Hand-over after the visit to a specialist maker of small workshop machines, who sells through dealers.

They want a gantry-type CNC router for sign makers, furniture shops and serious hobbyists who cut sheet goods, hardwood and some aluminium. It belongs to the trade's 1000 x 1000 frame size, counted by the length of the main members. Expect 600 a year.

What it has to do:
- Cut at full depth anywhere in 650 x 650 mm, with at least 120 mm of tool lift. Stock 100 mm thick must pass under the gantry.
- Carry the dealers' 2.2 kW spindle: 80 mm body, 5.3 kg, with its own cable.
- Take 150 N of cutting force in any direction, and 400 N of board and work on the bed.
- Traverse at 2 m/min in both horizontal directions and return to a point within 0.1 mm.
- Stay within 1,400 x 1,400 mm of bench and 650 mm of height, all movement included, spindle not counted.
- Weigh no more than 50 kg, so that two people can lift it.

The dealers' control cabinet stays: 24 V, 350 W, up to four motor outputs, home-switch inputs and a stop button. Apart from the spindle's cable, nothing on the machine may exceed 24 V. It will stand in a dry workshop full of dust and chips, and run a few hours a day.

It ships as a kit. The buyer builds it at home with hex keys and a straightedge, and will later want to bolt on fences and stands without drilling. Any play that wear brings must be adjustable by the owner.

Dealers aim at a shelf price near €1,900 without cabinet and spindle, so parts should cost us under €950.

The maker is a plate-machining and profile-cutting shop. There is €3,000 for tooling in all, and there are packers but no fitters.

## Design

**What the cut asks of the machine**

The hard case is 150 N at the cutter while the cutter is down at the bed. If the gantry beam's middle sits 223 mm above the bed, a fore-and-aft cut twists it with 150 x 0.223 = 33 N m. The spindle's 52 N hangs about 160 mm ahead of the beam's face and adds 8 N m. Everything between cutter and bench must take that without visible movement, and a buyer with hex keys must be able to build it.

**Move the gantry or the bed?**

A moving bed needs its own length plus the stroke: 650 + 650 mm. Of the 1,400 mm that leaves 50 mm at each end for clamps, and sheets couldn't overhang. So the bed stays still and the gantry moves. The four outputs allow a motor on each side. One central screw would have to run under the bed, and I want the base flat on the bench.

The frame is slotted aluminium profile, 6063-T6. A welded frame would need machining after welding, and would give the owner nowhere to bolt a fence. Three 1,000 mm lengths of one 40 x 80 channel form both Y beams and the X beam, and a 250 mm piece forms the Z slide. The base is 944 mm over the Y beams, because two carriages 28 mm high bring the side plates to exactly 1,000 mm apart. A 20 x 40 stiffener lies in each Y channel, and a third stands behind the X beam.

The bed is three 20 x 80 bearers between two cross members. Two 20 x 40 members under them rest on the bench, 320 mm apart. They cut the bearers' free span from 960 to 320 mm, and so the sag under a given load to about 1/27.

**Guides**

Plastic wheels in the profile's slots are cheapest, but they are soft. On rails 60 mm apart, the 41 N m above puts about 700 N on each rail, or 350 N on each of two carriages. Size 15 profile-rail carriages are rated at 11.4 kN, so stiffness decides here, not life. I put four on each beam.

On Z the same carriages would run off the 248 mm rail at a 140 mm stroke. Miniature size 15 ones are 40 mm long and stay on with 4 mm to spare. They are also 12 mm lower, which keeps the spindle closer. A fore-and-aft cut at the bed loads each by up to 320 N against 4.61 kN.

The side plates are 10 mm thick and 190 mm wide. Over the 100 mm between the upper carriage screws and the X beam, I = 190 x 10³/12 = 15,800 mm⁴, and two plates with their ends held square sway about 0.006 mm under 150 N. At 6 mm they would sway 4.6 times as much. Wedge connectors above and below the beam keep the joint square.

**Screws that must not buckle**

Metre-long belts would give under the cut, and ball screws strain the €950. I take rolled screws with acetal nuts, Tr8x8 on X and Y. A 2 mm lead would need 1,000 rev/min for 2 m/min, where a stepper on 24 V has lost most of its torque. An 8 mm lead needs 250. One full step is then 8/200 = 0.04 mm.

A NEMA 23 motor of 2.45 N m should give about 1 N m running. At an assumed 50% efficiency, thrust is 2π x 0.5 x 1/0.008 = 390 N. X needs 150 N plus friction. Y has two screws. At a stall each could push 960 N.

Z has no such pace to keep. With an 8 mm lead the dealers' cabinet would have to switch a 10 ohm resistor across each Z motor phase at a stop, and the slide would still creep down. So Z has a single-start Tr8x2 screw and nut, which should hold the slide by their own friction, whatever the cabinet does. That takes a coefficient of about 2/(7π) = 0.09. At the same motor speed Z moves at a quarter of the pace.

A screw that holds itself is at most 50% efficient. At 2.8 A a stall on Z could still push 2π x 0.5 x 2.45/0.002 = 3,850 N, three times what a lock collar holds. The Z output is therefore set to 0.8 A, which limits a stall to 1,100 N. Running, about 0.29 N m at an assumed 30% gives 270 N. Z needs 150 N plus about 80 N for slide and spindle.

A thin screw in compression is the trap. With 856 mm free and a mean diameter of 7 mm it buckles at π²EI/L² = 310 N, below the running thrust. So each long screw hangs in tension between thrust bearings outside both end plates. A loose hand knob pulls it to about 300 N, and a collar then locks it. Ball bearings inside the plates carry it radially.

Each long screw has two nut blocks, set against each other to remove play. Each slides 1.5 mm, so together they cover more than the 2 mm pitch. Screws clamped through acetal relax, so they only hold the blocks down. On Y the thrust goes into steel stops. Two M4 screws at 3 N m clamp each with 7,500 N, and at a friction of 0.15 that holds 1,100 N. On X it goes into a lipped spacer with a jack screw. This spacer is 25 mm wide and passes through the 26 mm between upper and lower carriages. The Z nut is a single slit block with a spreading screw, whose locking patch takes the place of a lock nut.

The motors stand in line with their screws. With spacers each X or Y motor adds 131.5 mm, which the bench allows, and it saves belts and pulleys.

**Pieces the shop can make**

€3,000 rules out moulds and die-casting dies. Profiles are sawn from stock sections, and tapped where plates bolt to their ends. The connectors are slices of a wedge extrusion, whose simple die the budget should bear. Plates with bearing pockets or counterbores are milled from 6061-T6, 10 mm where they carry carriages and 6 mm at the ends of the Y and Z beams. The corner plates have a different pocket in each face, which makes them handed. Flat and bent brackets are laser-cut 5052 sheet. Collars, cups and stop posts are turned steel.

The spindle clamp is milled and bored 80.1 mm, with a separate cap so that the spindle comes out without disturbing the slide. A bare cutter would be within reach of a hand, so a guard of clear 3 mm polycarbonate, folded round the front and both sides, hangs from the cap on two screws. It reaches 45 mm below the clamp, and slots let the owner raise it to clear the work. It comes off before the cap.

Folded sheet covers stand over the Y screws, which would otherwise lie open to falling chips. Their roofs clear the beams by 8.5 mm, because the carriages rise 7 mm. With the upturned lip each cover stands 15.5 mm high.

**Leads and switches among chips**

Four sealed inductive switches sense steel that passes sideways 2 mm away, so an overrun can't crush them. One at the rear of each Y beam lets the controller square the gantry. Steel posts end the X and Y strokes, and lands on the Z plate end the Z stroke. The carriage's leads run through a drag chain in a trough behind the X beam, then with the X motor's lead through a second one in a tray under the right Y beam. All end at five keyed sockets in a shut box at the rear. The Z motor's own lead hangs in a free loop to its plug.

**Building and servicing it**

T-nuts go in before the profiles are closed. Then come the bed, the Y beams with rails, carriages and screw covers, the corner plates, and the gantry from left to right. The screws are wound through their nuts, tensioned and locked, and the X play is taken out. The Z unit is built on the bench, located by two dowels and held by four screws, so it comes off whole for service. Each motor follows its screw; the clamp, its guard and the wiring are last.

**Check against the brief**

- Area: met. About 705 x 745 mm at full depth, short of the switches' signals. X travels 840 mm, but over the last 62 mm at each end a lowered guard would hit a corner plate or a Y beam. The controller may only enter there with Z at its top.
- Lift: met. 140 mm between stops, 135 mm up to the switch.
- Stock: met. The lowest screw tip under the cable trough is 142 mm above the bed.
- Spindle: met for fit, 80 mm in an 80.1 mm bore whose cap closes 0.5 mm further, and for grip: two screws at 2 N m pull 4,000 N, which at a friction of 0.15 on both sides of the spindle holds 1,200 N against 202 N. Holding its weight unpowered is open, as below.
- Cutting force: met for running thrust on X and Y, 390 and 780 N for 150 N plus friction, on the assumed efficiency. Z has 270 N for 230 N before the drag of seals and nut, which has to be measured. The twist of the open X channel under 41 N m must be worked out before release. Whole-machine stiffness is to be tested.
- Bed load: to be tested. The supports are 320 mm apart.
- Speed: to be tested. I set X and Y to 2.5 m/min, 315 rev/min.
- Return within 0.1 mm: to be tested.
- Room: met. 1,168 wide, 1,195 deep with the gantry fully forward, 586 high with Z up.
- Mass: about 44 kg from catalogue masses, to be weighed.
- Supply: met on paper. Three motors at about 20 W of copper loss and 33 W of work take 159 W, and Z at its lower current takes about 8 W: 167 W of the 350 W. Nothing exceeds 24 V.
- Kit: not yet met for tools. Hex keys turn every screw left to the buyer, but don't show the 1.5 to 4 N m that nut blocks, clamp, nut stops and collars need, so a torque key must join the kit. A lock nut on Z and four loose nuts on the chains would need small spanners, so those four are pressed into the trough and the tray before packing, as the dowels are into the X plate, and the Z spreading screw has a locking patch. The patch's hold in acetal has to be tested. The socket box must come ready soldered, as the maker has no fitters; a supplier is still to be found. Build time is to be tested.
- Add-ons: met with drop-in nuts, since the slots' ends are closed.
- Adjusting play: met for the X screw, in place. Worn carriages can only be replaced. I must ask the maker whether that will do, as carriages of this kind have no adjustment. On Y and Z the screws sit in narrow gaps, and whether a key reaches them on the built machine is to be tested.
- Cost and tooling: not costed. Parts at 600 a year must be priced against €950, and the wedge die against €3,000. Shared sections, rolled screws, acetal nuts and home assembly serve the price.

Weak spots: Z has no brake, and only its screw's friction holds the slide. With greased acetal the margin is thin, so this has to be tested with the motor unpowered and the spindle running down. If the slide creeps, Z needs a brake. The dealers have yet to confirm that the Z output can be set to 0.8 A on its own, and that their controller can bar the ends of X until Z is up. A stall against a stop can load an X or Y lock collar with up to 960 + 300 = 1,260 N. I estimate its grip at 1,200 N, so it may slip and slacken the screw. Z's 1,100 N is also too close to that estimate. The collars need a second set screw before release. The guard is open at the back, and shields only as low as the owner sets it. The Y screws are covered from above but stay open outward, and the X screw is open toward the front, because the nuts' carriers pass there. How to close those sides, and how to keep hands out of the gantry's path, has to be worked out; all of it draws on the 6 kg and the money left. The model below has neither, and it can't be released until they are in it. The clamp cap's screws must stay at 2 N m.

design.py (build123d, millimetres) builds the pieces and their assembly, and ends with product, the parts list, where each made piece names the folder of its shop programs. Its other words: bodies: what moves as one, the first standing still; joins: how the copies of a body hold; joints: a tree, each at 0 in the pose drawn; flexible: thin and springy; stops: copies that meet at the end of a range; couples: gears, screws, belts and cables; cables: drawn only; order: each copy with the way it comes from, and how far; show: about six seconds of the product at work; beside: lies by the product; carries: the load of its use; yearly: how many are made in a year; spec: the ratings, loads, sizes and flows of such a product; drives: what moves each axis; tools: tool points with their payload. Part 1 of 3:

FILE: design.py
"""Moving-gantry CNC router, 1000 x 1000: V-slot frame, profile rails, tensioned Tr8x8 lead screws."""
import math

from build123d import *


# ---- Threads and holes
M5, M4, M3 = 5, 4, 3
PITCH = {M5: 0.8, M4: 0.7, M3: 0.5}
CLEAR = {M5: 5.5, M4: 4.5, M3: 3.4}
CAP_HEAD = {M5: (8.5, 4), M4: (7, 3), M3: (5.5, 2.5)}  # ISO 4762: head diameter, key
LOW_HEAD_D, LOW_HEAD_H, LOW_KEY = 9, 1.5, 3  # low-head M5 screws
LOW_BORE_D, LOW_BORE_H = 10, 2  # their counterbore
CHAIN_NUT_D, CHAIN_NUT_H, CHAIN_NUT_NECK_D, CHAIN_NUT_NECK, CHAIN_NUT_HOLE = 6.3, 1.5, 4.27, 1.38, 4.25  # M3 nut, pressed into sheet
WASHER_D, WASHER_BORE, WASHER_T = 9, 4.3, 0.8  # ISO 7089, M4
BLIND_TAP = 7  # depth of the small blind threads in the 10 mm plates
LEAD_IN = 0.3

# ---- V-slot profiles, 20 series
GRID = 20
PROFILE_R = 1.5
CORE_D = 4.2  # core holes, at the tapping size of M5
END_TAP = 20
LIP = 1.8
SLOT_HALF = [(4.6, 0), (3.1, -1.5), (3.1, -LIP), (5.5, -LIP), (5.5, -3.4), (2.8, -6.1)]
CELL = [(6.1, 2.8), (0, 8.2), (-6.1, 2.8), (-6.1, -2.8), (0, -8.2), (6.1, -2.8)]
CHANNEL_PLAY = 0.2  # round a 20 x 40 profile that lies in the channel
BEAM_W, BEAM_D = 4 * GRID, 2 * GRID
TRACK = 3 * GRID  # between the two rails of a beam
BACK_CORES = [(k * GRID / 2, -GRID / 2) for k in (-3, -1, 1, 3)]
LIP_CORES = [(s * TRACK / 2, GRID / 2) for s in (-1, 1)]
BEAM_CORES = BACK_CORES + LIP_CORES
USED_CORES = BACK_CORES[1:3] + LIP_CORES  # the four that hold the X and Z beams
PAIR_CORES = [(s * GRID / 2, 0) for s in (-1, 1)]
T_NUT_L, T_NUT_RIB, T_NUT_B = 10, 1, 3.3  # steel; the slot leaves room for four to six turns of thread
T_NUT_HALF = [(2.9, T_NUT_RIB), (2.9, 0), (5.1, 0), (5.1, -1.5), (3.3, -T_NUT_B)]

# ---- Profile rails and carriages: size 15 on X and Y, miniature size 15 on Z
RAIL = dict(w=15, h=15, waist=11, pitch=60, screw=M4, hole=4.5, bore=7.5, sink=5.3, top=28, gap=4.3,
            block_w=34, steel=39.4, cap=7.5, seal=2, along=26, across=26, deep=5, seal_screws=(12.5, 15), nipple=23)
MINI = dict(w=15, h=10, waist=12.6, pitch=40, screw=M3, hole=3.5, bore=6, sink=4.5, top=16, gap=4,
            block_w=32, steel=26.7, cap=5.15, seal=1.5, along=20, across=25, deep=4, seal_screws=(5, 12.7), nipple=0)
RAIL_PLAY, RAIL_END, SEAL_SQUEEZE = 0.05, 15, 0.25
RAIL_SHORT = 2  # a rail is so much shorter than its beam, so that the end plates seat on the beam
BLOCK_BORE = {M4: (8, 4.5), M3: (6.5, 3.5)}  # counterbores of the carriage screws

# ---- Base
BEAM_L = 1000  # beams and stiffeners that share two plates are sawn together
FRAME_W = BEAM_L - 2 * RAIL["top"]
MEMBER_H = 2 * GRID
Y_BEAM_X, Y_AXIS_Z = (FRAME_W - BEAM_D) / 2, MEMBER_H + BEAM_W / 2
BED_L = BEAM_L - 2 * GRID
BEARER_L = BED_L - 1  # half a millimetre of room at each end
BEARER_PITCH = 360
MIDDLE_L, MIDDLE_Y = 2 * BEARER_PITCH + BEAM_W, BED_L / 6
CAP_T, CAP_R = 4, 1.5
BRACKET_W, BRACKET_DEPTH, BRACKET_LAND, BRACKET_SIDE = 17, 13.2, 1.5, 2.2  # bought corner bracket, under the bed
BRACKET_DRAFT_OUT, BRACKET_DRAFT_IN, BRACKET_R = 1.5, 3, 1
SEAT_T = 3  # metal under the screw heads of brackets and connectors
BRACKET_HOLES = [Rot(0, -45 * s, 0) * Pos(s * GRID / 2, 0, 0) for s in (-1, 1)]
CONNECTOR_W, CONNECTOR_TIP = 19, 1
CONNECTOR_SECTION = [(0, 0), (GRID, 0), (GRID, CONNECTOR_TIP), (CONNECTOR_TIP, GRID), (0, GRID)]

# ---- Lead screws and their bearings: Tr8x8 (pitch 2, four starts) on X and Y, Tr8x2 (one start) on Z, where the thread has to hold the slide
SCREW_D, SCREW_PITCH = 8, 2
SCREW_STARTS = {"left y": 4, "right y": 4, "x": 4, "z": 1}
LONG_SCREW_L, Z_SCREW_L = 1054, 278
BEARING_D, BEARING_W, INNER_RING_D, BALL_D = 16, 5, 10.6, 2.4  # 688 and F8-16M
BEARING_SEAT = 16.01  # the middle of 16 H7: the 688 slips in, and lies between the web and a lock collar
RACE_D, RACE_T, CAGE_T = 15.8, 1.6, 1.8
WEB_BORE, THRUST_POCKET = 12, 2
COLLAR_D, COLLAR_L, COLLAR_NOSE_D, COLLAR_NOSE, COLLAR_BORE = 14, 7, 10.4, 0.5, 8.05
COLLAR_SCREW_L = 5
COLLAR_SET = Location((SCREW_D / 2 + COLLAR_SCREW_L, 0, COLLAR_L / 2), (0, 90, 0))  # the head of its M5 set screw stands proud
CUP_D, CUP_L, CUP_BORE, CUP_POCKET = 22, 12, 16.2, 4.5  # seats of the Z thrust bearings
KNOB_D, KNOB_H, KNOB_EDGE, KNOB_HOLE = 50, 18, 2, 8.5
KNOB_NUT_D, KNOB_NUT_L, KNOB_PRESS = 14, 15, 0.04  # the knob's four-start thread is a bought nut, pressed in

# ---- Nut blocks. Their screws only hold them down: the thrust goes into a shoulder or into bosses
NUT_W, NUT_L, NUT_T, NUT_R, NUT_HOLES, NUT_POCKET, NUT_POCKET_AF = 34, 20, 12, 2, 20, 5, 8.2
NUT_SLOT_W, NUT_ADJUST = 6, 1.5  # the two blocks of a long screw slide 1.5 each, more than a pitch in all
NUT_PLATE_T, NUT_SHOULDER = 5, 1.5
NUT_STOP_L, NUT_STOP_W, NUT_STOP_HOLES = 14, 25, 17
NUT_BOSS_AF, NUT_BOSS_H = NUT_POCKET_AF - 0.1, NUT_POCKET - 0.5
Z_NUT_TAIL, Z_NUT_SLIT, Z_NUT_LEAF = 4, 2, 7  # anti-backlash block: slit and sprung leaf
Z_NUT_END = NUT_L / 2 + Z_NUT_TAIL + Z_NUT_SLIT + Z_NUT_LEAF
CHANNEL_SCREW = BEAM_D / 2 - 4  # X and Z screws, from the middle of their beams
Y_SCREW = BEAM_D / 2 + RAIL["top"] - NUT_T / 2  # Y screws, from the middle of their beams
Y_SCREW_X = Y_BEAM_X + Y_SCREW

# ---- Covers over the Y screws; they clear the carriages, which rise 7 above the beam, and the side plates
HOOD_L, HOOD_X, HOOD_W, HOOD_LIP, HOOD_RISE, HOOD_FOOT = 996, BEAM_L / 2 - 2, 28, 7, 8.5, 22
HOOD_HOLES = [(k * 220, HOOD_X - Y_BEAM_X - GRID / 2) for k in range(-2, 3)]

# ---- End stops: steel posts that the X and Y nut blocks meet, and lands on the Z plate that its end plates meet.
# They end each stroke at its rated travel, before a lock collar or a switch is crushed
POST_D, STOP_OFFSET = 8, 14
STUD_L, STUD_RELIEF, STUD_ROOT, STUD_TAP, TOMMY_D = 6, 1.2, 3, 7.2, 3
LAND_TOP, LAND_FOOT = 30, 36

# ---- Motors (NEMA 23: holes on a 47.14 square, pilot 38.1), couplings and spacers
MOTOR_S, MOTOR_L, MOTOR_HOLES, MOTOR_PILOT, PILOT_H = 56.4, 82, 47.14, 38.1, 1.6
FLANGE_T, FLANGE_R, FRONT_BELL, REAR_BELL, FLUTE_AT, FLUTE_R = 5, 4, 12, 15, 18.7, 4.5
SHAFT_D, SHAFT_L, SHAFT_FLAT, FLAT_L = 6.35, 21, 0.5, 15
AIR_GAP_D, YOKE_D, POLE_W, POLE_SHOE, COIL_END, POLES = 36, 50, 6, 1.5, 4, 8
ROTOR_SHAFT_D, MOTOR_BEARING_D, MOTOR_BEARING_W = 8, 22, 6
STACK_TOP, STACK_L = -FRONT_BELL, MOTOR_L - FRONT_BELL - REAR_BELL
MOTOR_BEARING_Z = (-1 - MOTOR_BEARING_W, 2 - MOTOR_L)
LEAD_EXIT = MOTOR_L - 10
COUPLING_D, COUPLING_L, COUPLING_SLIT, COUPLING_HELIX, COUPLING_TURNS = 20, 25, 0.6, 1.8, 5
COUPLING_SCREW_Z, COUPLING_SCREW_X, COUPLING_SEAT = 9, 6.5, 3.5
COUPLING_FROM_FLANGE, Z_COUPLING_FROM_FLANGE = 24.5, 20.5
COUPLING_ENDS = [(1, SCREW_D / 2), (-1, SHAFT_D / 2 - SHAFT_FLAT)]  # which end, and where its set screw's tip lies
COUPLING_SET = [Location((tip + 6, 0, s * COUPLING_SCREW_Z), (0, 90, 0)) for s, tip in COUPLING_ENDS]
COUPLING_CLAMP = [Location((-COUPLING_SCREW_X, COUPLING_SEAT, s * COUPLING_SCREW_Z), (-90, 0, 0)) for s, _ in COUPLING_ENDS]
SPACER_D, SPACER_BORE, LONG_SPACER, SHORT_SPACER = 10, 5.2, 40, 9.5
MOTOR_PATTERN = [(a * MOTOR_HOLES / 2, b * MOTOR_HOLES / 2) for a in (-1, 1) for b in (-1, 1)]

# ---- Corner plate, about its lead screw: x outward, y up; corners are (x, y, radius)
CORNER_T, CORNER_POCKET, CORNER_THRUST_POCKET = 6, 3, 1.5  # the web between the pockets carries the screw's thrust
CORNER_OUTLINE = [(-62, 40, 0), (-62, 20, 5), (-82, 0, 0), (-82, -40, 4.5), (-96, -40, 0), (-102, -46, 0), (-102, -74, 0),
                  (-96, -80, 0), (-24, -80, 0), (-20, -76, 0), (-20, -40, 4.5), (26, -40, 0), (32, -34, 0), (32, 34, 0), (26, 40, 0)]
CORNER_BEAM_HOLES = [(a * GRID / 2 - Y_SCREW, k * GRID / 2) for a in (-1, 1) for k in (-3, -1, 1, 3)]
CORNER_MEMBER_HOLES = [(GRID / 2 - Y_SCREW - a * TRACK, k * GRID / 2 - Y_AXIS_Z) for a in (0, 1) for k in (1, 3)]
CORNER_SPARE_HOLES = [(-1.5 * GRID - Y_SCREW, k * GRID / 2) for k in (-1, -3)]
CORNER_STOP_HOLE = (0, -STOP_OFFSET)

# ---- Gantry; the side plate's origin is on the Y screw's level, x to the rear
X_AXIS_Z = 263
SIDE_W, SIDE_H, SIDE_T, SIDE_R, SIDE_TOP = 190, 310, 10, 20, 60
X_RISE = X_AXIS_Z - Y_AXIS_Z
X_BEAM_Y = SIDE_W / 2 - GRID - BEAM_D / 2
STIFFENER_Y = (SIDE_W - GRID) / 2
X_SCREW_Y = X_BEAM_Y - CHANNEL_SCREW
Y_BLOCK_PITCH, Y_NUT_PITCH = 80, SIDE_W - NUT_L
NUT_STOP_PITCH = Y_NUT_PITCH - NUT_L - NUT_STOP_L
SIDE_BEAM_HOLES = [(X_BEAM_Y - v, X_RISE + u) for u, v in USED_CORES] + [(STIFFENER_Y, X_RISE + u) for u, _ in PAIR_CORES]
SIDE_CONNECTOR_HOLES = [(y, X_RISE + s * z) for s in (-1, 1) for y, z in
                        ((X_BEAM_Y - GRID / 2, (BEAM_W + GRID) / 2), (X_BEAM_Y + GRID / 2, (BEAM_W + GRID) / 2), (STIFFENER_Y, 1.5 * GRID))]

# ---- Carriage plates, about the middle of the X beam: x to the right, y up
PLATE_W, PLATE_H, PLATE_T, PLATE_R = 130, 105, 10, 6
TOWER_FOOT, TOWER_TOP, TOWER_H = 54, 21, 91
X_BLOCK_PITCH, X_NUT_PITCH, Z_BLOCK_PITCH = 63, 108, 60
PLATE_JOIN_HOLES = [(a * 55.5, b * 44) for a in (-1, 1) for b in (-1, 1)]
WAIST_X, WAIST_IN, WAIST_OUT = 48.5, 16, 31
NOTCH_W, NOTCH_H = 24, 14  # cable notch in the Z plate's top
CABLE_HOLE_D, CABLE_HOLE_Y, CABLE_HOLE_EDGE = 12, 54, 1  # passes an M8 plug
DOWEL_D, DOWEL_L, DOWEL_FRONT, DOWEL_PRESS, DOWEL_SLIP, DOWEL_SLOT = 6, 24, 6, 5.98, 6.02, 1  # ISO 2338 m6, tight in the X plate
DOWEL_HOLES = [(s * X_BLOCK_PITCH / 2, 0) for s in (-1, 1)]
X_SPACER_W, X_SPACER_H = 25, BEAM_D / 2 + RAIL["top"] - CHANNEL_SCREW - NUT_T / 2
X_SPACER_LIP, JACK_Z, JACK_L = 4, 4.5, 12
Z_SPACER_L, Z_SPACER_H = 16, BEAM_D / 2 + MINI["top"] - CHANNEL_SCREW - NUT_T / 2
Z_SEAT_DEPTH, Z_SEAT_PLAY, Z_SEAT_R = 2, 0.05, 4  # the Z plate's pocket for its spacer
CABLE_GROOVE = 5

# ---- Z slide; the end plate's origin is on the middle of the beam, y to the rear
Z_BEAM_L = 250
Z_END_T, Z_END_D, Z_END_CHAMFER, Z_END_POCKET = 6, 65, 6, 3
CUP_RECESS = BEARING_W - Z_END_POCKET + 0.1
CLAMP_W, CLAMP_T, CLAMP_R, CLAMP_DROP = 100, 20, 3, 88
CLAMP_BORE, CLAMP_LEAD_IN, CLAMP_SQUEEZE = 80.1, 1, 0.5  # a slip fit on an 80 mm spindle; the empty cap closes 0.5 further
CLAMP_BORE_Y, CLAMP_SPLIT, CLAMP_CAP_T, CLAMP_MOUTH = 55, 84, 19, 60
CLAMP_SCREW_X = 41
CLAMP_SCREW_SINK, CLAMP_TAP = 4, 12  # depths of the cap's counterbores and of the clamp's threads
GUARD_W, GUARD_WING, GUARD_DROP, GUARD_SCREW_X = 107, 80, 45, 25  # the guard slides up by its whole drop below the clamp
CAP_CORNER_R = 5  # clears the guard's bends
CAP_BORE_Y = CLAMP_BORE_Y - CLAMP_SPLIT - CLAMP_SQUEEZE

X_TRAVEL, Y_TRAVEL, Z_TRAVEL = 840, 755, 140
CARRIAGE_X, GANTRY_Y, SLIDE_Z = 5, 98, 37
X_POST_L = (BEAM_L - X_TRAVEL - X_NUT_PITCH - NUT_L) / 2
Y_POST_L = (BEAM_L - Y_TRAVEL - Y_NUT_PITCH - NUT_L) / 2
Z_LAND = (Z_BEAM_L - Z_TRAVEL) / 2

# ---- Home switches: sealed inductive ones, which steel passes sideways without touching
SWITCH_L, SWITCH_W, SWITCH_T, SWITCH_NOSE, SWITCH_GAP = 28, 12, 7, 6, 2
SWITCH_SCREW, SWITCH_SINK, SWITCH_PEG = (9, 0), 3, (18, 0)  # from the middle of the sensing face
PEG_D, PEG_H, PEG_HOLE, PEG_HOLE_DEPTH = 2.2, 1.5, 2.5, 3
OVERRUN = 5  # from a switch's signal to the stop; an axis halts from full speed in 3
X_CLEAR = Y_SCREW_X + CORNER_OUTLINE[2][0] - GUARD_W / 2  # beyond this a lowered guard would meet a corner plate or a Y beam
Y_SWITCH_Y, Z_SWITCH_Y = (Y_TRAVEL + Y_NUT_PITCH + NUT_L) / 2 - OVERRUN, CUP_L - OVERRUN - Z_LAND
FLAG_X, FLAG_L, FLAG_W, FLAG_T, FLAG_HOLES = X_CLEAR - OVERRUN, 114, 18, 1.5, [(84, 0), (106, 0)]
SWITCH_PLATE_EDGE, SWITCH_PLATE_HOLE = 7, (SWITCH_SCREW[0], GRID)

# ---- Drag chains, clips and sockets
ARM_T, SHEET_T, THIN_T, SHEET_R = 4, 3, 2, 2
BEND_R = {ARM_T: 5, SHEET_T: 4, THIN_T: 2}
CHAIN_W, CHAIN_H, CHAIN_END_L, CHAIN_CHEEK, CHAIN_FLOOR, CHAIN_PIN_D = 21, 14, 28, 3, 2, 4  # drag chain 10 x 15
CHAIN_HOLES = [(s * 5, 0) for s in (-1, 1)]
X_CHAIN_R, X_CHAIN_BACK, X_CHAIN_BEND = 28, 119, -450  # its middle lies 119 behind the X plate
Y_CHAIN_Y, Y_CHAIN_Z, Y_CHAIN_BEND = 54, 21.5, -357
CLIP_T, CLIP_W, CLIP_GAP, CLIP_BEND, CLIP_R, CLIP_HOLE, CLIP_EAR = 1.2, 10, 0.2, 1, 4, 4.4, 8
SMALL_CLIP, PLUG_CLIP = [dict(name=name, bore=bore, reach=bore / 2 + CLIP_EAR, grams=grams) for name, bore, grams in (("Small cable clip", 8, 0.75), ("Plug clip", 10, 0.85))]
SIDE_CLIP_HOLES, SIDE_PLUG_HOLE = [(SIDE_W / 2 - 8, y) for y in (110, -30)], (59, 78)
GANTRY_CLIPS_X, BEAM_CLIP_Y, REAR_CLIPS_X, MOTOR_PLUG_X, SWITCH_PLUG_X = (120, 260, 400), 435, (240, 115), 300, 335
TROUGH_L, TROUGH_D, TROUGH_H, TROUGH_LIP, TROUGH_X, TROUGH_DROP = 500, 70, 57, 25, -225, 78
TROUGH_HOLES = [(k * 200, TROUGH_DROP - TRACK / 2) for k in (-1, 0, 1)]
TROUGH_CHAIN = (-TROUGH_X, X_CHAIN_BACK - BEAM_D - RAIL["top"])
ARM_W, ARM_FLANGE, ARM_Z, ARM_FOOT = 40, 29, 62, 33
ARM_REACH = RAIL["top"] + BEAM_D + GRID + FLAG_T + SWITCH_GAP + SWITCH_T + ARM_T
ARM_FOOT_Z = SHEET_T + 2 * X_CHAIN_R - TROUGH_DROP - ARM_Z  # the top of its foot
ARM_SWITCH_Z = GRID / 2 - ARM_Z
ARM_HOLES = [(s * GRID / 2, 82) for s in (-1, 1)]
ARM_PLUG_HOLES = {"z switch": (-12, 85), "z motor": (-PLUG_CLIP["reach"], 70), "x switch": (12, 85)}
TRAY_L, TRAY_H, TRAY_FLOOR, TRAY_FLANGE, TRAY_X, TRAY_ACCESS = 840, 33, 54, 25, 443, 8
TRAY_HOLES = [(k * 120, Y_BEAM_X + GRID / 2 - TRAY_X) for k in (-3, -1, 1, 3)]
TRAY_CHAIN = (Y_CHAIN_Y, Y_CHAIN_Z + TRAY_H - MEMBER_H)
SOCKET_PITCH, SOCKETS, SOCKET_HOLE, SOCKET_Z = 28, 5, 16.2, 26
PANEL_L, PANEL_H, PANEL_D, PANEL_EAR, PANEL_EAR_H = 150, 35, 45, 20, 18
PANEL_Z, COVER_PLAY = MEMBER_H - PANEL_H, 0.3
COVER_W, COVER_H = PANEL_D - 2 * (SHEET_T + COVER_PLAY), PANEL_H - SHEET_T - COVER_PLAY
STANDOFF_L, STANDOFF_AF, STANDOFF_TAP = PANEL_H - SHEET_T - THIN_T, 7, 10
STANDOFF_HOLES = [(s * 1.5 * SOCKET_PITCH, 26) for s in (-1, 1)]
GROMMET_HOLE, GROMMET_BORE, GROMMET_D, GROMMET_LIP, GROMMET_Y, GROMMET_DROP = 16, 12, 21, 2, 15, 18
GX_D, GX_BORE, GX_FRONT, GX_BACK, GX_FLANGE_D, GX_FLANGE_T, GX_NUT, GX_NUT_T, GX_PIN, GX_CUP = 16, 13.2, 11.5, 7.5, 19, 2.5, 18, 2, 1.5, 4.5
PLUG_D, PLUG_L, PLUG_BOOT, PLUG_BOOT_D, PLUG_NOSE, PLUG_NOSE_D, PLUG_CLIP_AT = 10, 29, 8, 7, 6, 8, 14
MOTOR_CABLE_D, SWITCH_CABLE_D = 5, 3  # their own round leads
FLAT_CABLE_T = {"motor": 1.8, "switch": 1.3}  # flat chain cables, 7.2 and 3.9 wide
LEAD_BEND = 3  # least bend radius, in diameters

ON_FLOOR = (Align.CENTER, Align.CENTER, Align.MIN)
HANGING = (Align.CENTER, Align.CENTER, Align.MAX)


# ======== Hole patterns and outlines
def grid(dx, dy, about=(0, 0)):
    return [(about[0] + a * dx / 2, about[1] + b * dy / 2) for a in (-1, 1) for b in (-1, 1)]


def shifted(points, dx, dy):
    return [(x + dx, y + dy) for x, y in points]


def handed(points, hand):
    return [(hand * x, *rest) for x, *rest in points]


def symmetric(half):
    """A closed outline from its right half."""
    return half + handed(half[::-1], -1)


def rail_holes(rail, length):
    count = (length - 2 * RAIL_END) // rail["pitch"] + 1
    return [(k - (count - 1) / 2) * rail["pitch"] for k in range(count)]


def block_length(rail):
    return rail["steel"] + 2 * (rail["cap"] + rail["seal"])


SIDE_OUTLINE = [(x, y, SIDE_R) for x, y in ((-SIDE_W / 2, X_RISE + SIDE_TOP - SIDE_H), (SIDE_W / 2, X_RISE + SIDE_TOP - SIDE_H),
                                            (SIDE_W / 2, X_RISE + SIDE_TOP), (-SIDE_W / 2, X_RISE + SIDE_TOP))]
SIDE_BLOCK_HOLES = [p for c in grid(Y_BLOCK_PITCH, TRACK) for p in grid(RAIL["along"], RAIL["across"], c)]
SIDE_NUT_HOLES = grid(Y_NUT_PITCH, NUT_HOLES)
SIDE_STOP_HOLES = grid(NUT_STOP_PITCH, NUT_STOP_HOLES)
SIDE_CHAIN_HOLES = shifted(CHAIN_HOLES, Y_CHAIN_Y, Y_CHAIN_Z - Y_AXIS_Z)
SIDE_MOTOR_HOLES = shifted(MOTOR_PATTERN, X_SCREW_Y, X_RISE)
X_OUTLINE = symmetric([(PLATE_W / 2, -PLATE_H / 2, PLATE_R), (PLATE_W / 2, PLATE_H / 2, PLATE_R),
                       (TOWER_FOOT, PLATE_H / 2, PLATE_R), (TOWER_TOP, TOWER_H, PLATE_R)])
X_BLOCK_HOLES = [p for c in grid(X_BLOCK_PITCH, TRACK) for p in grid(RAIL["along"], RAIL["across"], c)]
X_NUT_HOLES = grid(X_NUT_PITCH, NUT_HOLES)
Z_EDGE = [(LAND_TOP, Z_LAND, PLATE_R), (LAND_FOOT, PLATE_H / 2, PLATE_R), (PLATE_W / 2, PLATE_H / 2, PLATE_R),
          (PLATE_W / 2, WAIST_OUT, PLATE_R), (WAIST_X, WAIST_IN, PLATE_R)]
Z_OUTLINE = symmetric([(x, -y, r) for x, y, r in Z_EDGE] + Z_EDGE[::-1] + [(NOTCH_W / 2, Z_LAND, 2), (NOTCH_W / 2, PLATE_H / 2 - NOTCH_H, PLATE_R)])
Z_BLOCK_HOLES = [p for c in grid(TRACK, Z_BLOCK_PITCH) for p in grid(MINI["across"], MINI["along"], c)]
NUT_PATTERN = [(s * NUT_HOLES / 2, 0) for s in (-1, 1)]
NUT_STOP_PATTERN = [(0, s * NUT_STOP_HOLES / 2) for s in (-1, 1)]
Z_SWITCH_SCREW, Z_SWITCH_PEG = [(0, Z_SWITCH_Y + x) for x, _ in (SWITCH_SCREW, SWITCH_PEG)]
Z_END_OUTLINE = symmetric([(BEAM_W / 2, -BEAM_D / 2, 0), (BEAM_W / 2, Z_END_D - BEAM_D / 2 - Z_END_CHAMFER, 0),
                           (BEAM_W / 2 - Z_END_CHAMFER, Z_END_D - BEAM_D / 2, 0)])
Z_MOTOR_HOLES = shifted(MOTOR_PATTERN, 0, CHANNEL_SCREW)
CLAMP_HOLES = [(s * TRACK / 2, GRID / 2) for s in (-1, 1)]
SWITCH_PLATE_OUTLINE = [(x, y, CAP_R) for x, y in ((-SWITCH_NOSE, -SWITCH_PLATE_EDGE), (SWITCH_L - SWITCH_NOSE, -SWITCH_PLATE_EDGE),
                                                   (SWITCH_L - SWITCH_NOSE, GRID + SWITCH_PLATE_EDGE), (-SWITCH_NOSE, GRID + SWITCH_PLATE_EDGE))]
COVER_HOLES = [(y - PANEL_D / 2, PANEL_L / 2 + x) for x, y in STANDOFF_HOLES]
GROMMET_SEATS = [Location((GROMMET_Y - PANEL_D / 2, y, GROMMET_DROP), (turn, 0, 0)) for y, turn in ((0, 90), (PANEL_L, -90))]
SOCKET_X = [(k - (SOCKETS - 1) / 2) * SOCKET_PITCH for k in range(SOCKETS)]
PANEL_HOLE_X, PANEL_HOLE_Z = (PANEL_L + PANEL_EAR) / 2, 1.5 * GRID - PANEL_Z


def outline(corners):
    """The face inside corners (x, y, radius)."""
    turning = sum(a[0] * b[1] - a[1] * b[0] for a, b in zip(corners, corners[1:] + corners[:1]))
    with BuildSketch() as face:
        Polygon(*[c[:2] for c in (corners if turning > 0 else corners[::-1])], align=None)
        for x, y, r in corners:
            if r:
                fillet(face.vertices().sort_by_distance((x, y, 0))[0], r)
    return face.sketch


def on_face(points, z):
    return [(x, y, z) for x, y in points]


def bearing_seat(thick, inside, outside, d=BEARING_SEAT):
    """What is bored out of a plate round a lead screw: a pocket in each face and the web's hole, with lead-ins."""
    r, web = d / 2, WEB_BORE / 2
    top = [(r, thick - outside), (r, thick - LEAD_IN), (r + LEAD_IN, thick)] if outside else []
    with BuildPart() as seat:
        with BuildSketch(Plane.XZ):
            Polygon((0, 0), (r + LEAD_IN, 0), (r, LEAD_IN), (r, inside), (web, inside), (web, thick - outside), *top, (0, thick), align=None)
        revolve(axis=Axis.Z)
    return seat.part


# ======== Profiles
def v_slots(places):
    """Slots whose mouths lie at (x, y), facing angle degrees from +y."""
    with BuildSketch() as slots:
        with Locations(*[Location((x, y), angle) for x, y, angle in places]):
            Polygon(*symmetric([(SLOT_HALF[0][0], 1), *SLOT_HALF])[::-1], align=None)
    return slots.sketch


def flat_section(cells):
    """V-slot 20 x (20 x cells)."""
    cores = [(k - (cells - 1) / 2) * GRID for k in range(cells)]
    mouths = [(x, GRID / 2, 0) for x in cores] + [(x, -GRID / 2, 180) for x in cores]
    slots = v_slots(mouths + [(cells * GRID / 2, 0, -90), (-cells * GRID / 2, 0, 90)])
    with BuildSketch() as section:
        RectangleRounded(cells * GRID, GRID, PROFILE_R)
        add(slots, mode=Mode.SUBTRACT)
        with GridLocations(GRID, 0, cells - 1, 1):
            Polygon(*CELL, align=None, mode=Mode.SUBTRACT)
        with GridLocations(GRID, 0, cells, 1):
            Circle(CORE_D / 2, mode=Mode.SUBTRACT)
    return section.sketch


def channel_section():
    """V-slot C-beam 40 x 80; the channel opens toward +y."""
    mouths = [(x, -BEAM_D / 2, 180) for x, _ in BACK_CORES] + [(x, BEAM_D / 2, 0) for x, _ in LIP_CORES] + [(x, 0, 0) for x, _ in PAIR_CORES]
    mouths += [(s * BEAM_W / 2, y, -90 * s) for s in (-1, 1) for y in (-GRID / 2, GRID / 2)] + [(s * GRID, GRID / 2, 90 * s) for s in (-1, 1)]
    slots = v_slots(mouths)
    with BuildSketch() as section:
        RectangleRounded(BEAM_W, BEAM_D, PROFILE_R)
        with Locations((0, GRID)):
            RectangleRounded(2 * (GRID + CHANNEL_PLAY), 2 * (GRID + CHANNEL_PLAY), 0.5, mode=Mode.SUBTRACT)
        add(slots, mode=Mode.SUBTRACT)
        with Locations(*[(k * GRID, -GRID / 2) for k in (-1, 0, 1)], *[Location((x, 0), 90) for x, _ in LIP_CORES]):
            Polygon(*CELL, align=None, mode=Mode.SUBTRACT)
        with Locations(*BEAM_CORES):
            Circle(CORE_D / 2, mode=Mode.SUBTRACT)
    return section.sketch


def profile(section, length, tapped=()):
    """A length of profile along z, with the named core holes tapped M5 at both ends."""
    with BuildPart() as bar:
        extrude(section, amount=length, dir=(0, 0, 1))
        if tapped:
            with Locations(*on_face(tapped, END_TAP / 2), *on_face(tapped, length - END_TAP / 2)):
                Cylinder(M5 / 2, END_TAP, mode=Mode.SUBTRACT)
    return bar.part


def make_axis_beam():
    return profile(channel_section(), BEAM_L, BEAM_CORES)


def make_z_beam():
    return profile(channel_section(), Z_BEAM_L, USED_CORES)


def make_stiffener():
    return profile(flat_section(2), BEAM_L, PAIR_CORES)


def make_cross_member():
    return profile(flat_section(2), FRAME_W, PAIR_CORES)


def make_middle_member():
    return profile(flat_section(2), MIDDLE_L)


def make_bed_bearer():
    return profile(flat_section(4), BEARER_L)


# ======== Plates
def make_corner_plate():
    """For the right front and left rear corners. The inner face, with the ball bearing's deep pocket, lies on z = 0."""
    blank, seat = outline(CORNER_OUTLINE), bearing_seat(CORNER_T, CORNER_POCKET, CORNER_THRUST_POCKET)
    with BuildPart() as plate:
        extrude(blank, amount=CORNER_T)
        add(seat, mode=Mode.SUBTRACT)
        with Locations(*CORNER_BEAM_HOLES, *CORNER_MEMBER_HOLES, *CORNER_SPARE_HOLES):
            Hole(CLEAR[M5] / 2)
        with Locations(*MOTOR_PATTERN):
            Hole(M5 / 2)
        with Locations(CORNER_STOP_HOLE):
            Hole(M4 / 2)
    return plate.part


def make_opposite_corner_plate():
    other_hand = make_corner_plate()
    with BuildPart() as plate:
        mirror(other_hand, about=Plane.XY.offset(CORNER_T / 2))
    return plate.part


def side_plate(hand):
    """The inner face lies on z = 0; hand is 1 on the right and -1 on the left."""
    blank, seat = outline(SIDE_OUTLINE), bearing_seat(SIDE_T, BEARING_W, THRUST_POCKET)
    with BuildPart() as plate:
        extrude(blank, amount=SIDE_T)
        with Locations((hand * X_SCREW_Y, X_RISE)):
            add(seat, mode=Mode.SUBTRACT)
        with Locations(*on_face(handed(SIDE_BLOCK_HOLES, hand), SIDE_T)):
            CounterBoreHole(CLEAR[M4] / 2, BLOCK_BORE[M4][0] / 2, BLOCK_BORE[M4][1])
        for width, depth in ((NUT_SLOT_W, SIDE_T), (LOW_BORE_D, LOW_BORE_H)):
            with BuildSketch(Plane.XY.offset(SIDE_T)):
                with Locations(*SIDE_NUT_HOLES):
                    SlotCenterToCenter(NUT_ADJUST, width)
            extrude(amount=-depth, mode=Mode.SUBTRACT)
        with Locations(*SIDE_STOP_HOLES):  # for the nut stops
            Hole(M4 / 2, BLIND_TAP)
        with Locations(*handed(SIDE_BEAM_HOLES, hand)):
            Hole(CLEAR[M5] / 2)
        with Locations(*handed(SIDE_CONNECTOR_HOLES + SIDE_MOTOR_HOLES, hand)):
            Hole(M5 / 2)
        with Locations((hand * X_SCREW_Y, X_RISE + STOP_OFFSET)):  # for the stop post
            Hole(M4 / 2, STUD_TAP)
        if hand > 0:
            with Locations(*on_face([*SIDE_CLIP_HOLES, SIDE_PLUG_HOLE], SIDE_T)):  # for the cable clips
                Hole(M4 / 2, BLIND_TAP)
            with Locations(*SIDE_CHAIN_HOLES):  # for the drag chain
                Hole(M3 / 2, BLIND_TAP)
    return plate.part


def make_right_side_plate():
    return side_plate(1)


def make_left_side_plate():
    return side_plate(-1)


def make_x_plate():
    """The face on the carriages lies on z = 0."""
    blank = outline(X_OUTLINE)
    with BuildPart() as plate:
        extrude(blank, amount=PLATE_T)
        with Locations(*on_face(X_BLOCK_HOLES, PLATE_T)):
            CounterBoreHole(CLEAR[M4] / 2, BLOCK_BORE[M4][0] / 2, BLOCK_BORE[M4][1])
        with BuildSketch():
            with Locations(*X_NUT_HOLES):
                SlotCenterToCenter(NUT_ADJUST, NUT_SLOT_W)
        extrude(amount=PLATE_T, mode=Mode.SUBTRACT)
        with Locations(*DOWEL_HOLES):
            Hole(DOWEL_PRESS / 2)
        with Locations(*PLATE_JOIN_HOLES, *ARM_HOLES):
            Hole(M5 / 2)
        with Locations((0, CABLE_HOLE_Y)):
            Hole(CABLE_HOLE_D / 2)
        chamfer(plate.edges(Select.LAST).filter_by(GeomType.CIRCLE), CABLE_HOLE_EDGE)
    return plate.part


def make_z_plate():
    """The face on the carriages lies on z = 0. Its waist clears the heads of the X nut screws; a hole and a slot take the X plate's dowels."""
    blank = outline(Z_OUTLINE)
    with BuildPart() as plate:
        extrude(blank, amount=PLATE_T)
        with Locations(*on_face(Z_BLOCK_HOLES, PLATE_T)):
            CounterBoreHole(CLEAR[M3] / 2, BLOCK_BORE[M3][0] / 2, BLOCK_BORE[M3][1])
        with Locations(*on_face(NUT_PATTERN, PLATE_T)):
            CounterBoreHole(CLEAR[M5] / 2, LOW_BORE_D / 2, LOW_BORE_H)
        with Locations(*PLATE_JOIN_HOLES):
            Hole(CLEAR[M5] / 2)
        with BuildSketch():
            with Locations(DOWEL_HOLES[0]):
                Circle(DOWEL_SLIP / 2)
            with Locations(DOWEL_HOLES[1]):
                SlotCenterToCenter(DOWEL_SLOT, DOWEL_SLIP)
        extrude(amount=PLATE_T, mode=Mode.SUBTRACT)
        with BuildSketch():
            RectangleRounded(NUT_W + 2 * Z_SEAT_R, Z_SPACER_L + Z_SEAT_PLAY, Z_SEAT_R)
        extrude(amount=Z_SEAT_DEPTH, mode=Mode.SUBTRACT)
        with Locations(Z_SWITCH_SCREW):
            Hole(M3 / 2, BLIND_TAP)
        with Locations(Z_SWITCH_PEG):
            Hole(PEG_HOLE / 2, PEG_HOLE_DEPTH)
    return plate.part


def make_z_end_plate():
    """The face on the beam lies on z = 0; the same plate closes top and bottom."""
    blank, seat = outline(Z_END_OUTLINE), bearing_seat(Z_END_T, Z_END_POCKET, 0)
    with BuildPart() as plate:
        extrude(blank, amount=Z_END_T)
        with Locations((0, CHANNEL_SCREW)):
            add(seat, mode=Mode.SUBTRACT)
        with Locations(*on_face(USED_CORES, Z_END_T)):
            CounterBoreHole(CLEAR[M5] / 2, LOW_BORE_D / 2, LOW_BORE_H)
        with Locations(*Z_MOTOR_HOLES):
            Hole(M5 / 2)
    return plate.part


def make_end_cap():
    with BuildPart() as cap:
        with BuildSketch():
            RectangleRounded(MEMBER_H, GRID, CAP_R)
        extrude(amount=CAP_T)
        with Locations(*PAIR_CORES):
            Hole(CLEAR[M5] / 2)
    return cap.part


def make_switch_plate():
    """It spans both slots of a Y stiffener and slides along them to set the switch. Turned over, it serves the other side."""
    blank = outline(SWITCH_PLATE_OUTLINE)
    with BuildPart() as plate:
        extrude(blank, amount=THIN_T)
        for at, d in ((SWITCH_SCREW, CLEAR[M3]), (SWITCH_PEG, PEG_HOLE), (SWITCH_PLATE_HOLE, CLEAR[M4])):
            with Locations(at):
                Hole(d / 2)
    return plate.part


def make_switch_flag():
    """Its end at x = 0 trips the X switch before a lowered guard can reach a corner plate or a Y beam, and it keeps the switch tripped as far as the stop."""
    with BuildPart() as flag:
        with BuildSketch():
            RectangleRounded(FLAG_L, FLAG_W, CAP_R, align=(Align.MIN, Align.CENTER))
        extrude(amount=FLAG_T)
        with Locations(*FLAG_HOLES):
            Hole(CLEAR[M4] / 2)
    return flag.part


# ======== Blocks, clamp and brackets
def make_x_nut_spacer():
    """It passes between the upper and lower carriages, so its two screws lie in open slots.
    The nut block bears on its lip, at -x; a jack screw under the lip bears on a dowel of the X plate, and sets the backlash."""
    with BuildPart() as spacer:
        with BuildSketch():
            Rectangle(NUT_L, X_SPACER_W)
            with Locations(*[(0, s * NUT_HOLES) for s in (-1, 1)]):
                SlotCenterToCenter(NUT_HOLES, CLEAR[M5], rotation=90, mode=Mode.SUBTRACT)
        extrude(amount=X_SPACER_H)
        with Locations((-(NUT_L + X_SPACER_LIP) / 2, 0)):
            Box(X_SPACER_LIP, X_SPACER_W, X_SPACER_H + NUT_SHOULDER, align=ON_FLOOR)
        with Locations(Location((NUT_L / 2, 0, JACK_Z), (0, 90, 0))):
            CounterBoreHole(M5 / 2, CLEAR[M5] / 2, NUT_L + X_SPACER_LIP - JACK_L)
    return spacer.part


def make_z_nut_spacer():
    """Its foot stands in the Z plate's pocket, and its two bosses in the pockets of the nut block."""
    with BuildPart() as spacer:
        Box(NUT_W, Z_SPACER_L, Z_SEAT_DEPTH + Z_SPACER_H, align=ON_FLOOR)
        with BuildSketch(Plane.XY.offset(Z_SEAT_DEPTH + Z_SPACER_H)):
            with Locations(*NUT_PATTERN):
                RegularPolygon(NUT_BOSS_AF / 2, 6, major_radius=False, rotation=30)
        extrude(amount=NUT_BOSS_H)
        Box(CABLE_GROOVE, Z_SPACER_L, Z_SEAT_DEPTH + CABLE_GROOVE, align=ON_FLOOR, mode=Mode.SUBTRACT)
        with Locations(*NUT_PATTERN):
            Hole(CLEAR[M5] / 2)
    return spacer.part


def make_nut_plate():
    """It spreads the force of the two screws, at 1.5 N m, over a nut block. The rear one on each side trips a Y switch."""
    with BuildPart() as plate:
        with BuildSketch():
            RectangleRounded(NUT_W, NUT_L, NUT_R)
        extrude(amount=NUT_PLATE_T)
        with Locations(*NUT_PATTERN):
            Hole(M5 / 2)
    return plate.part


def make_nut_stop():
    """The shoulder of a Y nut block, slid up to it once the backlash is set. Its two screws, at 3 N m, hold 1100 N metal on metal."""
    with BuildPart() as stop:
        with BuildSketch():
            RectangleRounded(NUT_STOP_L, NUT_STOP_W, CAP_R)
            with Locations(*NUT_STOP_PATTERN):
                SlotCenterToCenter(NUT_ADJUST, CLEAR[M4], mode=Mode.SUBTRACT)
        extrude(amount=NUT_SHOULDER)
    return stop.part


def spindle_bore():
    """With its lead-in at the top."""
    r = CLAMP_BORE / 2
    with BuildPart() as bore:
        with BuildSketch(Plane.XZ):
            Polygon((0, 0), (r, 0), (r, CLAMP_T - CLAMP_LEAD_IN), (r + CLAMP_LEAD_IN, CLAMP_T), (0, CLAMP_T), align=None)
        revolve(axis=Axis.Z)
    return bore.part


def make_spindle_clamp():
    """Its back lies on y = 0, against the Z beam."""
    blank, bore = outline(symmetric([(CLAMP_W / 2, 0, CLAMP_R), (CLAMP_W / 2, CLAMP_SPLIT, 0)])), spindle_bore()
    with BuildPart() as clamp:
        extrude(blank, amount=CLAMP_T)
        with Locations((0, CLAMP_BORE_Y)):
            add(bore, mode=Mode.SUBTRACT)
            Box(CLAMP_MOUTH, CLAMP_BORE, CLAMP_T, align=(Align.CENTER, Align.MIN, Align.MIN), mode=Mode.SUBTRACT)
        with Locations(*CLAMP_HOLES):
            Hole(M5 / 2)
        with Locations(*[Location((s * CLAMP_SCREW_X, CLAMP_SPLIT, CLAMP_T / 2), (-90, 0, 0)) for s in (-1, 1)]):
            Hole(M5 / 2, CLAMP_TAP)
    return clamp.part


def make_clamp_cap():
    """The face toward the clamp lies on y = 0. On a spindle its screws take 2 N m at most.
    It bears near the ends of its arc, close to the screws, so that the bridge is pulled like a strap and hardly bent.
    Two threads in its front hold the guard."""
    blank, bore = outline(symmetric([(CLAMP_W / 2, 0, 0), (CLAMP_W / 2, CLAMP_CAP_T, CAP_CORNER_R)])), spindle_bore()
    with BuildPart() as cap:
        extrude(blank, amount=CLAMP_T)
        with Locations((0, CAP_BORE_Y)):
            add(bore, mode=Mode.SUBTRACT)
        with Locations(*[Location((s * CLAMP_SCREW_X, CLAMP_CAP_T, CLAMP_T / 2), (-90, 0, 0)) for s in (-1, 1)]):
            CounterBoreHole(CLEAR[M5] / 2, LOW_BORE_D / 2, CLAMP_SCREW_SINK)
        with Locations(*[Location((s * GUARD_SCREW_X, CLAMP_CAP_T, CLAMP_T / 2), (-90, 0, 0)) for s in (-1, 1)]):
            Hole(M4 / 2, BLIND_TAP)
    return cap.part


def connector_holes(count):
    return [(k - (count - 1) / 2) * GRID for k in range(count)]


def connector(count):
    """A wedge with its legs on x = 0 and y = 0, and count screws through each leg."""
    with BuildPart() as wedge:
        with BuildSketch():
            Polygon(*CONNECTOR_SECTION, align=None)
        extrude(amount=(CONNECTOR_W + (count - 1) * GRID) / 2, both=True)
        with Locations(*[Location((GRID / 2, GRID, z), (-90, 0, 0)) for z in connector_holes(count)],
                       *[Location((GRID, GRID / 2, z), (0, 90, 0)) for z in connector_holes(count)]):
            CounterBoreHole(CLEAR[M5] / 2, LOW_BORE_D / 2, GRID - SEAT_T)
    return wedge.part


def make_corner_connector():
    return connector(1)


def make_double_connector():
    return connector(2)


def bent_strip(thick, width, web, near, far, foot=0, corner=SHEET_R):
    """A web on z = 0 from y = 0 to y = web, and a flange at each end whose edge lies at z = near and z = far.
    A hanging far flange may end in a foot toward +y; far is then the foot's underside."""
    mid = thick / 2
    end = [(web - mid, far + mid), (web - thick + foot, far + mid)] if foot else [(web - mid, far)]
    with BuildPart() as strip:
        with BuildSketch(Plane.YZ):
            with BuildLine():
                FilletPolyline((mid, near), (mid, mid), (web - mid, mid), *end, radius=BEND_R[thick] + mid)
            trace(line_width=thick)
        extrude(amount=width / 2, both=True)
        fillet(strip.edges().filter_by(GeomType.LINE).filter_by(lambda e: math.isclose(e.length, thick, abs_tol=0.01)), corner)
    return strip.part


def make_cable_arm():
    """From the X plate's tower, at y = 0, over the beam. Its web carries three plugs, its leg the X switch, and its foot the X chain."""
    strip = bent_strip(ARM_T, ARM_W, ARM_REACH, ARM_FLANGE, ARM_FOOT_Z - ARM_T, ARM_FOOT)
    with BuildPart() as arm:
        add(strip)
        with Locations(*[Location((x, 0, z - ARM_Z), (90, 0, 0)) for x, z in ARM_HOLES]):
            Hole(CLEAR[M5] / 2, ARM_T)
        with Locations(*ARM_PLUG_HOLES.values()):
            Hole(M4 / 2, ARM_T)
        for (x, _), d in ((SWITCH_SCREW, M3), (SWITCH_PEG, PEG_HOLE)):
            with Locations(Location((0, ARM_REACH, ARM_SWITCH_Z + x), (-90, 0, 0))):
                Hole(d / 2, ARM_T)
        with Locations(*on_face(shifted(CHAIN_HOLES, 0, X_CHAIN_BACK), ARM_FOOT_Z)):
            Hole(M3 / 2, ARM_T)
    return arm.part


def make_cable_trough():
    """It carries the X chain clear of the work; its tall wall lies on y = 0, against the back of the X beam."""
    strip = bent_strip(SHEET_T, TROUGH_L, TROUGH_D, TROUGH_H, TROUGH_LIP)
    with BuildPart() as trough:
        add(strip)
        with Locations(*[Location((x, 0, z), (90, 0, 0)) for x, z in TROUGH_HOLES]):
            Hole(CLEAR[M5] / 2, SHEET_T)
        with Locations(*shifted(CHAIN_HOLES, *TROUGH_CHAIN)):
            Hole(CHAIN_NUT_HOLE / 2)
    return trough.part


def make_chain_tray():
    """It hangs under the right Y beam, open outward; the Y chain lies on its side on the wide flange, at y = 0."""
    strip = bent_strip(THIN_T, TRAY_L, TRAY_H, TRAY_FLOOR, TRAY_FLANGE)
    with BuildPart() as tray:
        add(strip)
        for y, d in ((TRAY_H, CLEAR[M4]), (0, TRAY_ACCESS)):
            with Locations(*[Location((x, y, z), (90, 0, 0)) for x, z in TRAY_HOLES]):
                Hole(d / 2, THIN_T)
        with Locations(*shifted(CHAIN_HOLES, *TRAY_CHAIN)):
            Hole(CHAIN_NUT_HOLE / 2)
    return tray.part


def make_socket_bracket():
    """A channel whose eared wall lies on y = 0, against the rear cross member."""
    strip = bent_strip(SHEET_T, PANEL_L, PANEL_D, PANEL_H, PANEL_H)
    with BuildPart() as bracket:
        add(strip)
        with BuildSketch(Plane.XZ):
            with Locations((0, PANEL_H - PANEL_EAR_H / 2)):
                RectangleRounded(PANEL_L + 2 * PANEL_EAR, PANEL_EAR_H, SHEET_R)
        extrude(amount=-SHEET_T)
        with Locations(*[Location((s * PANEL_HOLE_X, 0, PANEL_HOLE_Z), (90, 0, 0)) for s in (-1, 1)]):
            Hole(CLEAR[M5] / 2, SHEET_T)
        with Locations(*[Location((x, PANEL_D, SOCKET_Z - PANEL_Z), (-90, 0, 0)) for x in SOCKET_X]):
            Hole(SOCKET_HOLE / 2, SHEET_T)
        with Locations(*STANDOFF_HOLES):
            Hole(CLEAR[M4] / 2)
    return bracket.part


def make_socket_cover():
    """Upside down between the bracket's walls, it shuts the top and both ends against chips."""
    strip = bent_strip(THIN_T, COVER_W, PANEL_L, COVER_H, COVER_H, corner=BEND_R[SHEET_T])
    with BuildPart() as cover:
        add(strip)
        with Locations(*COVER_HOLES):
            Hole(CLEAR[M4] / 2)
        with Locations(*GROMMET_SEATS):
            Hole(GROMMET_HOLE / 2, THIN_T)
    return cover.part


def make_screw_cover():
    """Its foot stands on a Y beam, and its roof, on z = 0, reaches outward over the lead screw to a lip at y = 0."""
    strip = bent_strip(THIN_T, HOOD_L, HOOD_W, HOOD_LIP, -HOOD_RISE, HOOD_FOOT)
    with BuildPart() as cover:
        add(strip)
        with Locations(*on_face(HOOD_HOLES, THIN_T - HOOD_RISE)):
            Hole(CLEAR[M4] / 2, THIN_T)
    return cover.part


def make_cutter_guard():
    """Its front lies on z = 0 and x points up; the wings reach back past the cutter. The slots let it slide up to clear the work."""
    strip = bent_strip(SHEET_T, GUARD_DROP + CLAMP_T, GUARD_W, GUARD_WING, GUARD_WING)
    with BuildPart() as guard:
        add(strip)
        with BuildSketch():
            with Locations(*[(0, GUARD_W / 2 + s * GUARD_SCREW_X) for s in (-1, 1)]):
                SlotCenterToCenter(GUARD_DROP, CLEAR[M4])
        extrude(amount=SHEET_T, mode=Mode.SUBTRACT)
    return guard.part


# ======== Turned pieces
def ring(outside, bore, length, edge=0):
    with BuildPart() as tube:
        Cylinder(outside / 2, length, align=ON_FLOOR)
        if edge:
            chamfer(tube.edges().filter_by(GeomType.CIRCLE), edge)
        Hole(bore / 2)
    return tube.part


def make_long_spacer():
    return ring(SPACER_D, SPACER_BORE, LONG_SPACER, LEAD_IN)


def make_short_spacer():
    return ring(SPACER_D, SPACER_BORE, SHORT_SPACER, LEAD_IN)

def make_lock_collar():
    """The flat face, on z = 0, bears on a thrust bearing; the nose touches only the inner ring of a 688.
    At 4 N m the cup point of its set screw bites into the lead screw, and holds 1200 N."""
    with BuildPart() as collar:
        Cylinder(COLLAR_D / 2, COLLAR_L, align=ON_FLOOR)
        chamfer(collar.edges().filter_by(GeomType.CIRCLE), LEAD_IN)
        Cylinder(COLLAR_NOSE_D / 2, COLLAR_L + COLLAR_NOSE, align=ON_FLOOR)
        Hole(COLLAR_BORE / 2)
        with Locations(COLLAR_SET):
            Hole(M5 / 2, COLLAR_SET.position.X)
    return collar.part


def make_thrust_cup():
    """Its foot, on z = 0, stands on a Z end plate and shuts the 688 in; its mouth holds a thrust bearing. The lower one trips the Z switch."""
    seat = bearing_seat(CUP_L, CUP_RECESS, CUP_POCKET, CUP_BORE)
    with BuildPart() as cup:
        Cylinder(CUP_D / 2, CUP_L, align=ON_FLOOR)
        chamfer(cup.edges().filter_by(GeomType.CIRCLE), LEAD_IN)
        add(seat, mode=Mode.SUBTRACT)
    return cup.part


def make_tension_knob():
    """Knurled. It is wound onto the free end of a long screw, nut first, and pushes the loose collar against its thrust bearing:
    1 N m by hand stretches the screw with about 300 N. The collar is then locked and the knob taken off."""
    r, seat = KNOB_D / 2, (KNOB_NUT_D - KNOB_PRESS) / 2
    with BuildPart() as knob:
        with BuildSketch(Plane.XZ):
            Polygon((seat + LEAD_IN, 0), (r - LEAD_IN, 0), (r, LEAD_IN), (r, KNOB_H - KNOB_EDGE), (r - KNOB_EDGE, KNOB_H), (KNOB_HOLE / 2, KNOB_H),
                    (KNOB_HOLE / 2, KNOB_NUT_L), (seat, KNOB_NUT_L), (seat, LEAD_IN), align=None)
        revolve(axis=Axis.Z)
    return knob.part


def stop_post(length):
    """The shoulder lies on z = 0, the stud below it; it is set with thread lock, by a tommy bar in its cross hole."""
    with BuildPart() as post:
        Cylinder(POST_D / 2, length, align=ON_FLOOR)
        chamfer(post.edges().filter_by(GeomType.CIRCLE), LEAD_IN)
        Cylinder(STUD_ROOT / 2, STUD_RELIEF, align=HANGING)
        with Locations((0, 0, -STUD_RELIEF)):
            Cylinder(M4 / 2, STUD_L - STUD_RELIEF, align=HANGING)
        chamfer(post.edges().sort_by(Axis.Z)[0], (M4 - STUD_ROOT) / 2)
        with Locations(Location((0, 0, length / 2), (90, 0, 0))):
            Hole(TOMMY_D / 2)
    return post.part


def make_x_stop_post():
    return stop_post(X_POST_L)


def make_y_stop_post():
    return stop_post(Y_POST_L)


# ======== Bought: fasteners
def socket_screw(d, length, head_d, head_h, key):
    """The head bears on z = 0 and the shank points to -z."""
    edge = d / 10
    with BuildPart() as screw:
        with BuildSketch(Plane.XZ):
            Polygon((0, -length), (d / 2 - edge, -length), (d / 2, edge - length), (d / 2, 0), (head_d / 2, 0),
                    (head_d / 2, head_h - edge), (head_d / 2 - edge, head_h), (0, head_h), align=None)
        revolve(axis=Axis.Z)
        with BuildSketch(Plane.XY.offset(head_h)):
            RegularPolygon(key / 2, 6, major_radius=False)
        extrude(amount=-d / 2, mode=Mode.SUBTRACT)
    return screw.part


def cap_screw(d, length):
    return socket_screw(d, length, CAP_HEAD[d][0], d, CAP_HEAD[d][1])


def low_screw(length):
    return socket_screw(M5, length, LOW_HEAD_D, LOW_HEAD_H, LOW_KEY)


def set_screw(d, length):
    with BuildPart() as screw:
        Cylinder(d / 2, length, align=HANGING)
        chamfer(screw.edges().sort_by(Axis.Z)[0], d / 8)
        with BuildSketch():
            RegularPolygon(d / 4, 6, major_radius=False)
        extrude(amount=-0.4 * d, mode=Mode.SUBTRACT)
    return screw.part


def make_chain_nut():
    """Its shoulder bears on the sheet's far face, on z = 0, and its neck is pressed into the sheet."""
    with BuildPart() as nut:
        Cylinder(CHAIN_NUT_D / 2, CHAIN_NUT_H, align=ON_FLOOR)
        Cylinder(CHAIN_NUT_NECK_D / 2, CHAIN_NUT_NECK, align=HANGING)
        Hole(M3 / 2)
    return nut.part


def t_nut(d):
    """Its shoulders lie on z = 0, under the slot's lips; the slot runs along x."""
    with BuildPart() as nut:
        with BuildSketch(Plane.YZ):
            Polygon(*symmetric(T_NUT_HALF)[::-1], align=None)
        extrude(amount=T_NUT_L / 2, both=True)
        Hole(d / 2)
    return nut.part


def bracket_room():
    """The hollow between the bed bracket's legs and cheeks."""
    top, floor = BRACKET_DEPTH + BRACKET_LAND, SEAT_T * math.sqrt(2)
    with BuildPart() as room:
        with BuildSketch(Plane.XZ):
            Polygon((0, floor), (top - floor, top), (floor - top, top), align=None)
        extrude(amount=BRACKET_W, both=True)
        with BuildSketch(Plane.YZ):
            with Locations((0, top)):
                Trapezoid(BRACKET_W - 2 * BRACKET_SIDE, top, 90 - BRACKET_DRAFT_IN, rotation=180, align=(Align.CENTER, Align.MIN))
        extrude(amount=GRID, both=True, mode=Mode.INTERSECT)
        fillet(room.edges().filter_by(lambda e: e.center().Z < top - LEAD_IN), BRACKET_R)
    return room.part


def make_bed_bracket():
    """A V-shaped trough that opens toward +z; its legs lie at 45 degrees."""
    top, room = BRACKET_DEPTH + BRACKET_LAND, bracket_room()
    rim = BRACKET_DEPTH + BRACKET_LAND * math.tan(math.radians(BRACKET_DRAFT_IN))
    with BuildPart() as bracket:
        with BuildSketch(Plane.XZ):
            Polygon((BRACKET_R, BRACKET_R), (BRACKET_DEPTH, BRACKET_DEPTH), (rim, top), (-rim, top), (-BRACKET_DEPTH, BRACKET_DEPTH), (-BRACKET_R, BRACKET_R), align=None)
        extrude(amount=BRACKET_W, both=True)
        with BuildSketch(Plane.YZ):
            with Locations((0, top)):
                Trapezoid(BRACKET_W, top, 90 - BRACKET_DRAFT_OUT, rotation=180, align=(Align.CENTER, Align.MIN))
        extrude(amount=GRID, both=True, mode=Mode.INTERSECT)
        add(room, mode=Mode.SUBTRACT)
        with Locations(*BRACKET_HOLES):
            Cylinder(CLEAR[M5] / 2, SEAT_T, align=ON_FLOOR, mode=Mode.SUBTRACT)
    return bracket.part


def make_dowel():
    with BuildPart() as dowel:
        Cylinder(DOWEL_D / 2, DOWEL_L, align=ON_FLOOR)
        chamfer(dowel.edges().filter_by(GeomType.CIRCLE), DOWEL_D / 10)
    return dowel.part


def make_standoff():
    with BuildPart() as standoff:
        with BuildSketch():
            RegularPolygon(STANDOFF_AF / 2, 6, major_radius=False, rotation=30)
        extrude(amount=STANDOFF_L)
        with Locations((0, 0, 0), (0, 0, STANDOFF_L)):
            Hole(M4 / 2, STANDOFF_TAP)
    return standoff.part


# ======== Bought: rails, carriages, bearings, lead screws and nuts
def rail_section(rail, play=0):
    w, n, h = rail["w"] / 2 + play, rail["waist"] / 2 + play, rail["h"]
    return symmetric([(w, 0), (w, 0.45 * h + play), (n, 0.58 * h + play), (n, 0.68 * h - play), (w, 0.8 * h - play), (w, 0.95 * h + play), (w - 0.05 * h, h + play)])


def profile_rail(rail, length):
    """The underside lies on z = 0 and runs along x."""
    with BuildPart() as bar:
        with BuildSketch(Plane.YZ):
            Polygon(*rail_section(rail), align=None)
        extrude(amount=length / 2, both=True)
        with Locations(*[(x, 0, rail["h"]) for x in rail_holes(rail, length)]):
            CounterBoreHole(rail["hole"] / 2, rail["bore"] / 2, rail["sink"])
    return bar.part


def block_slice(rail, start, length, inset):
    """A slice of a carriage that straddles its rail."""
    with BuildPart() as part:
        with BuildSketch(Plane.YZ.offset(start)):
            with Locations((0, rail["gap"])):
                RectangleRounded(rail["block_w"] - inset, rail["top"] - rail["gap"] - inset, 0.6, align=(Align.CENTER, Align.MIN))
            Polygon(*rail_section(rail, RAIL_PLAY), align=None, mode=Mode.SUBTRACT)
        extrude(amount=length)
    return part.part
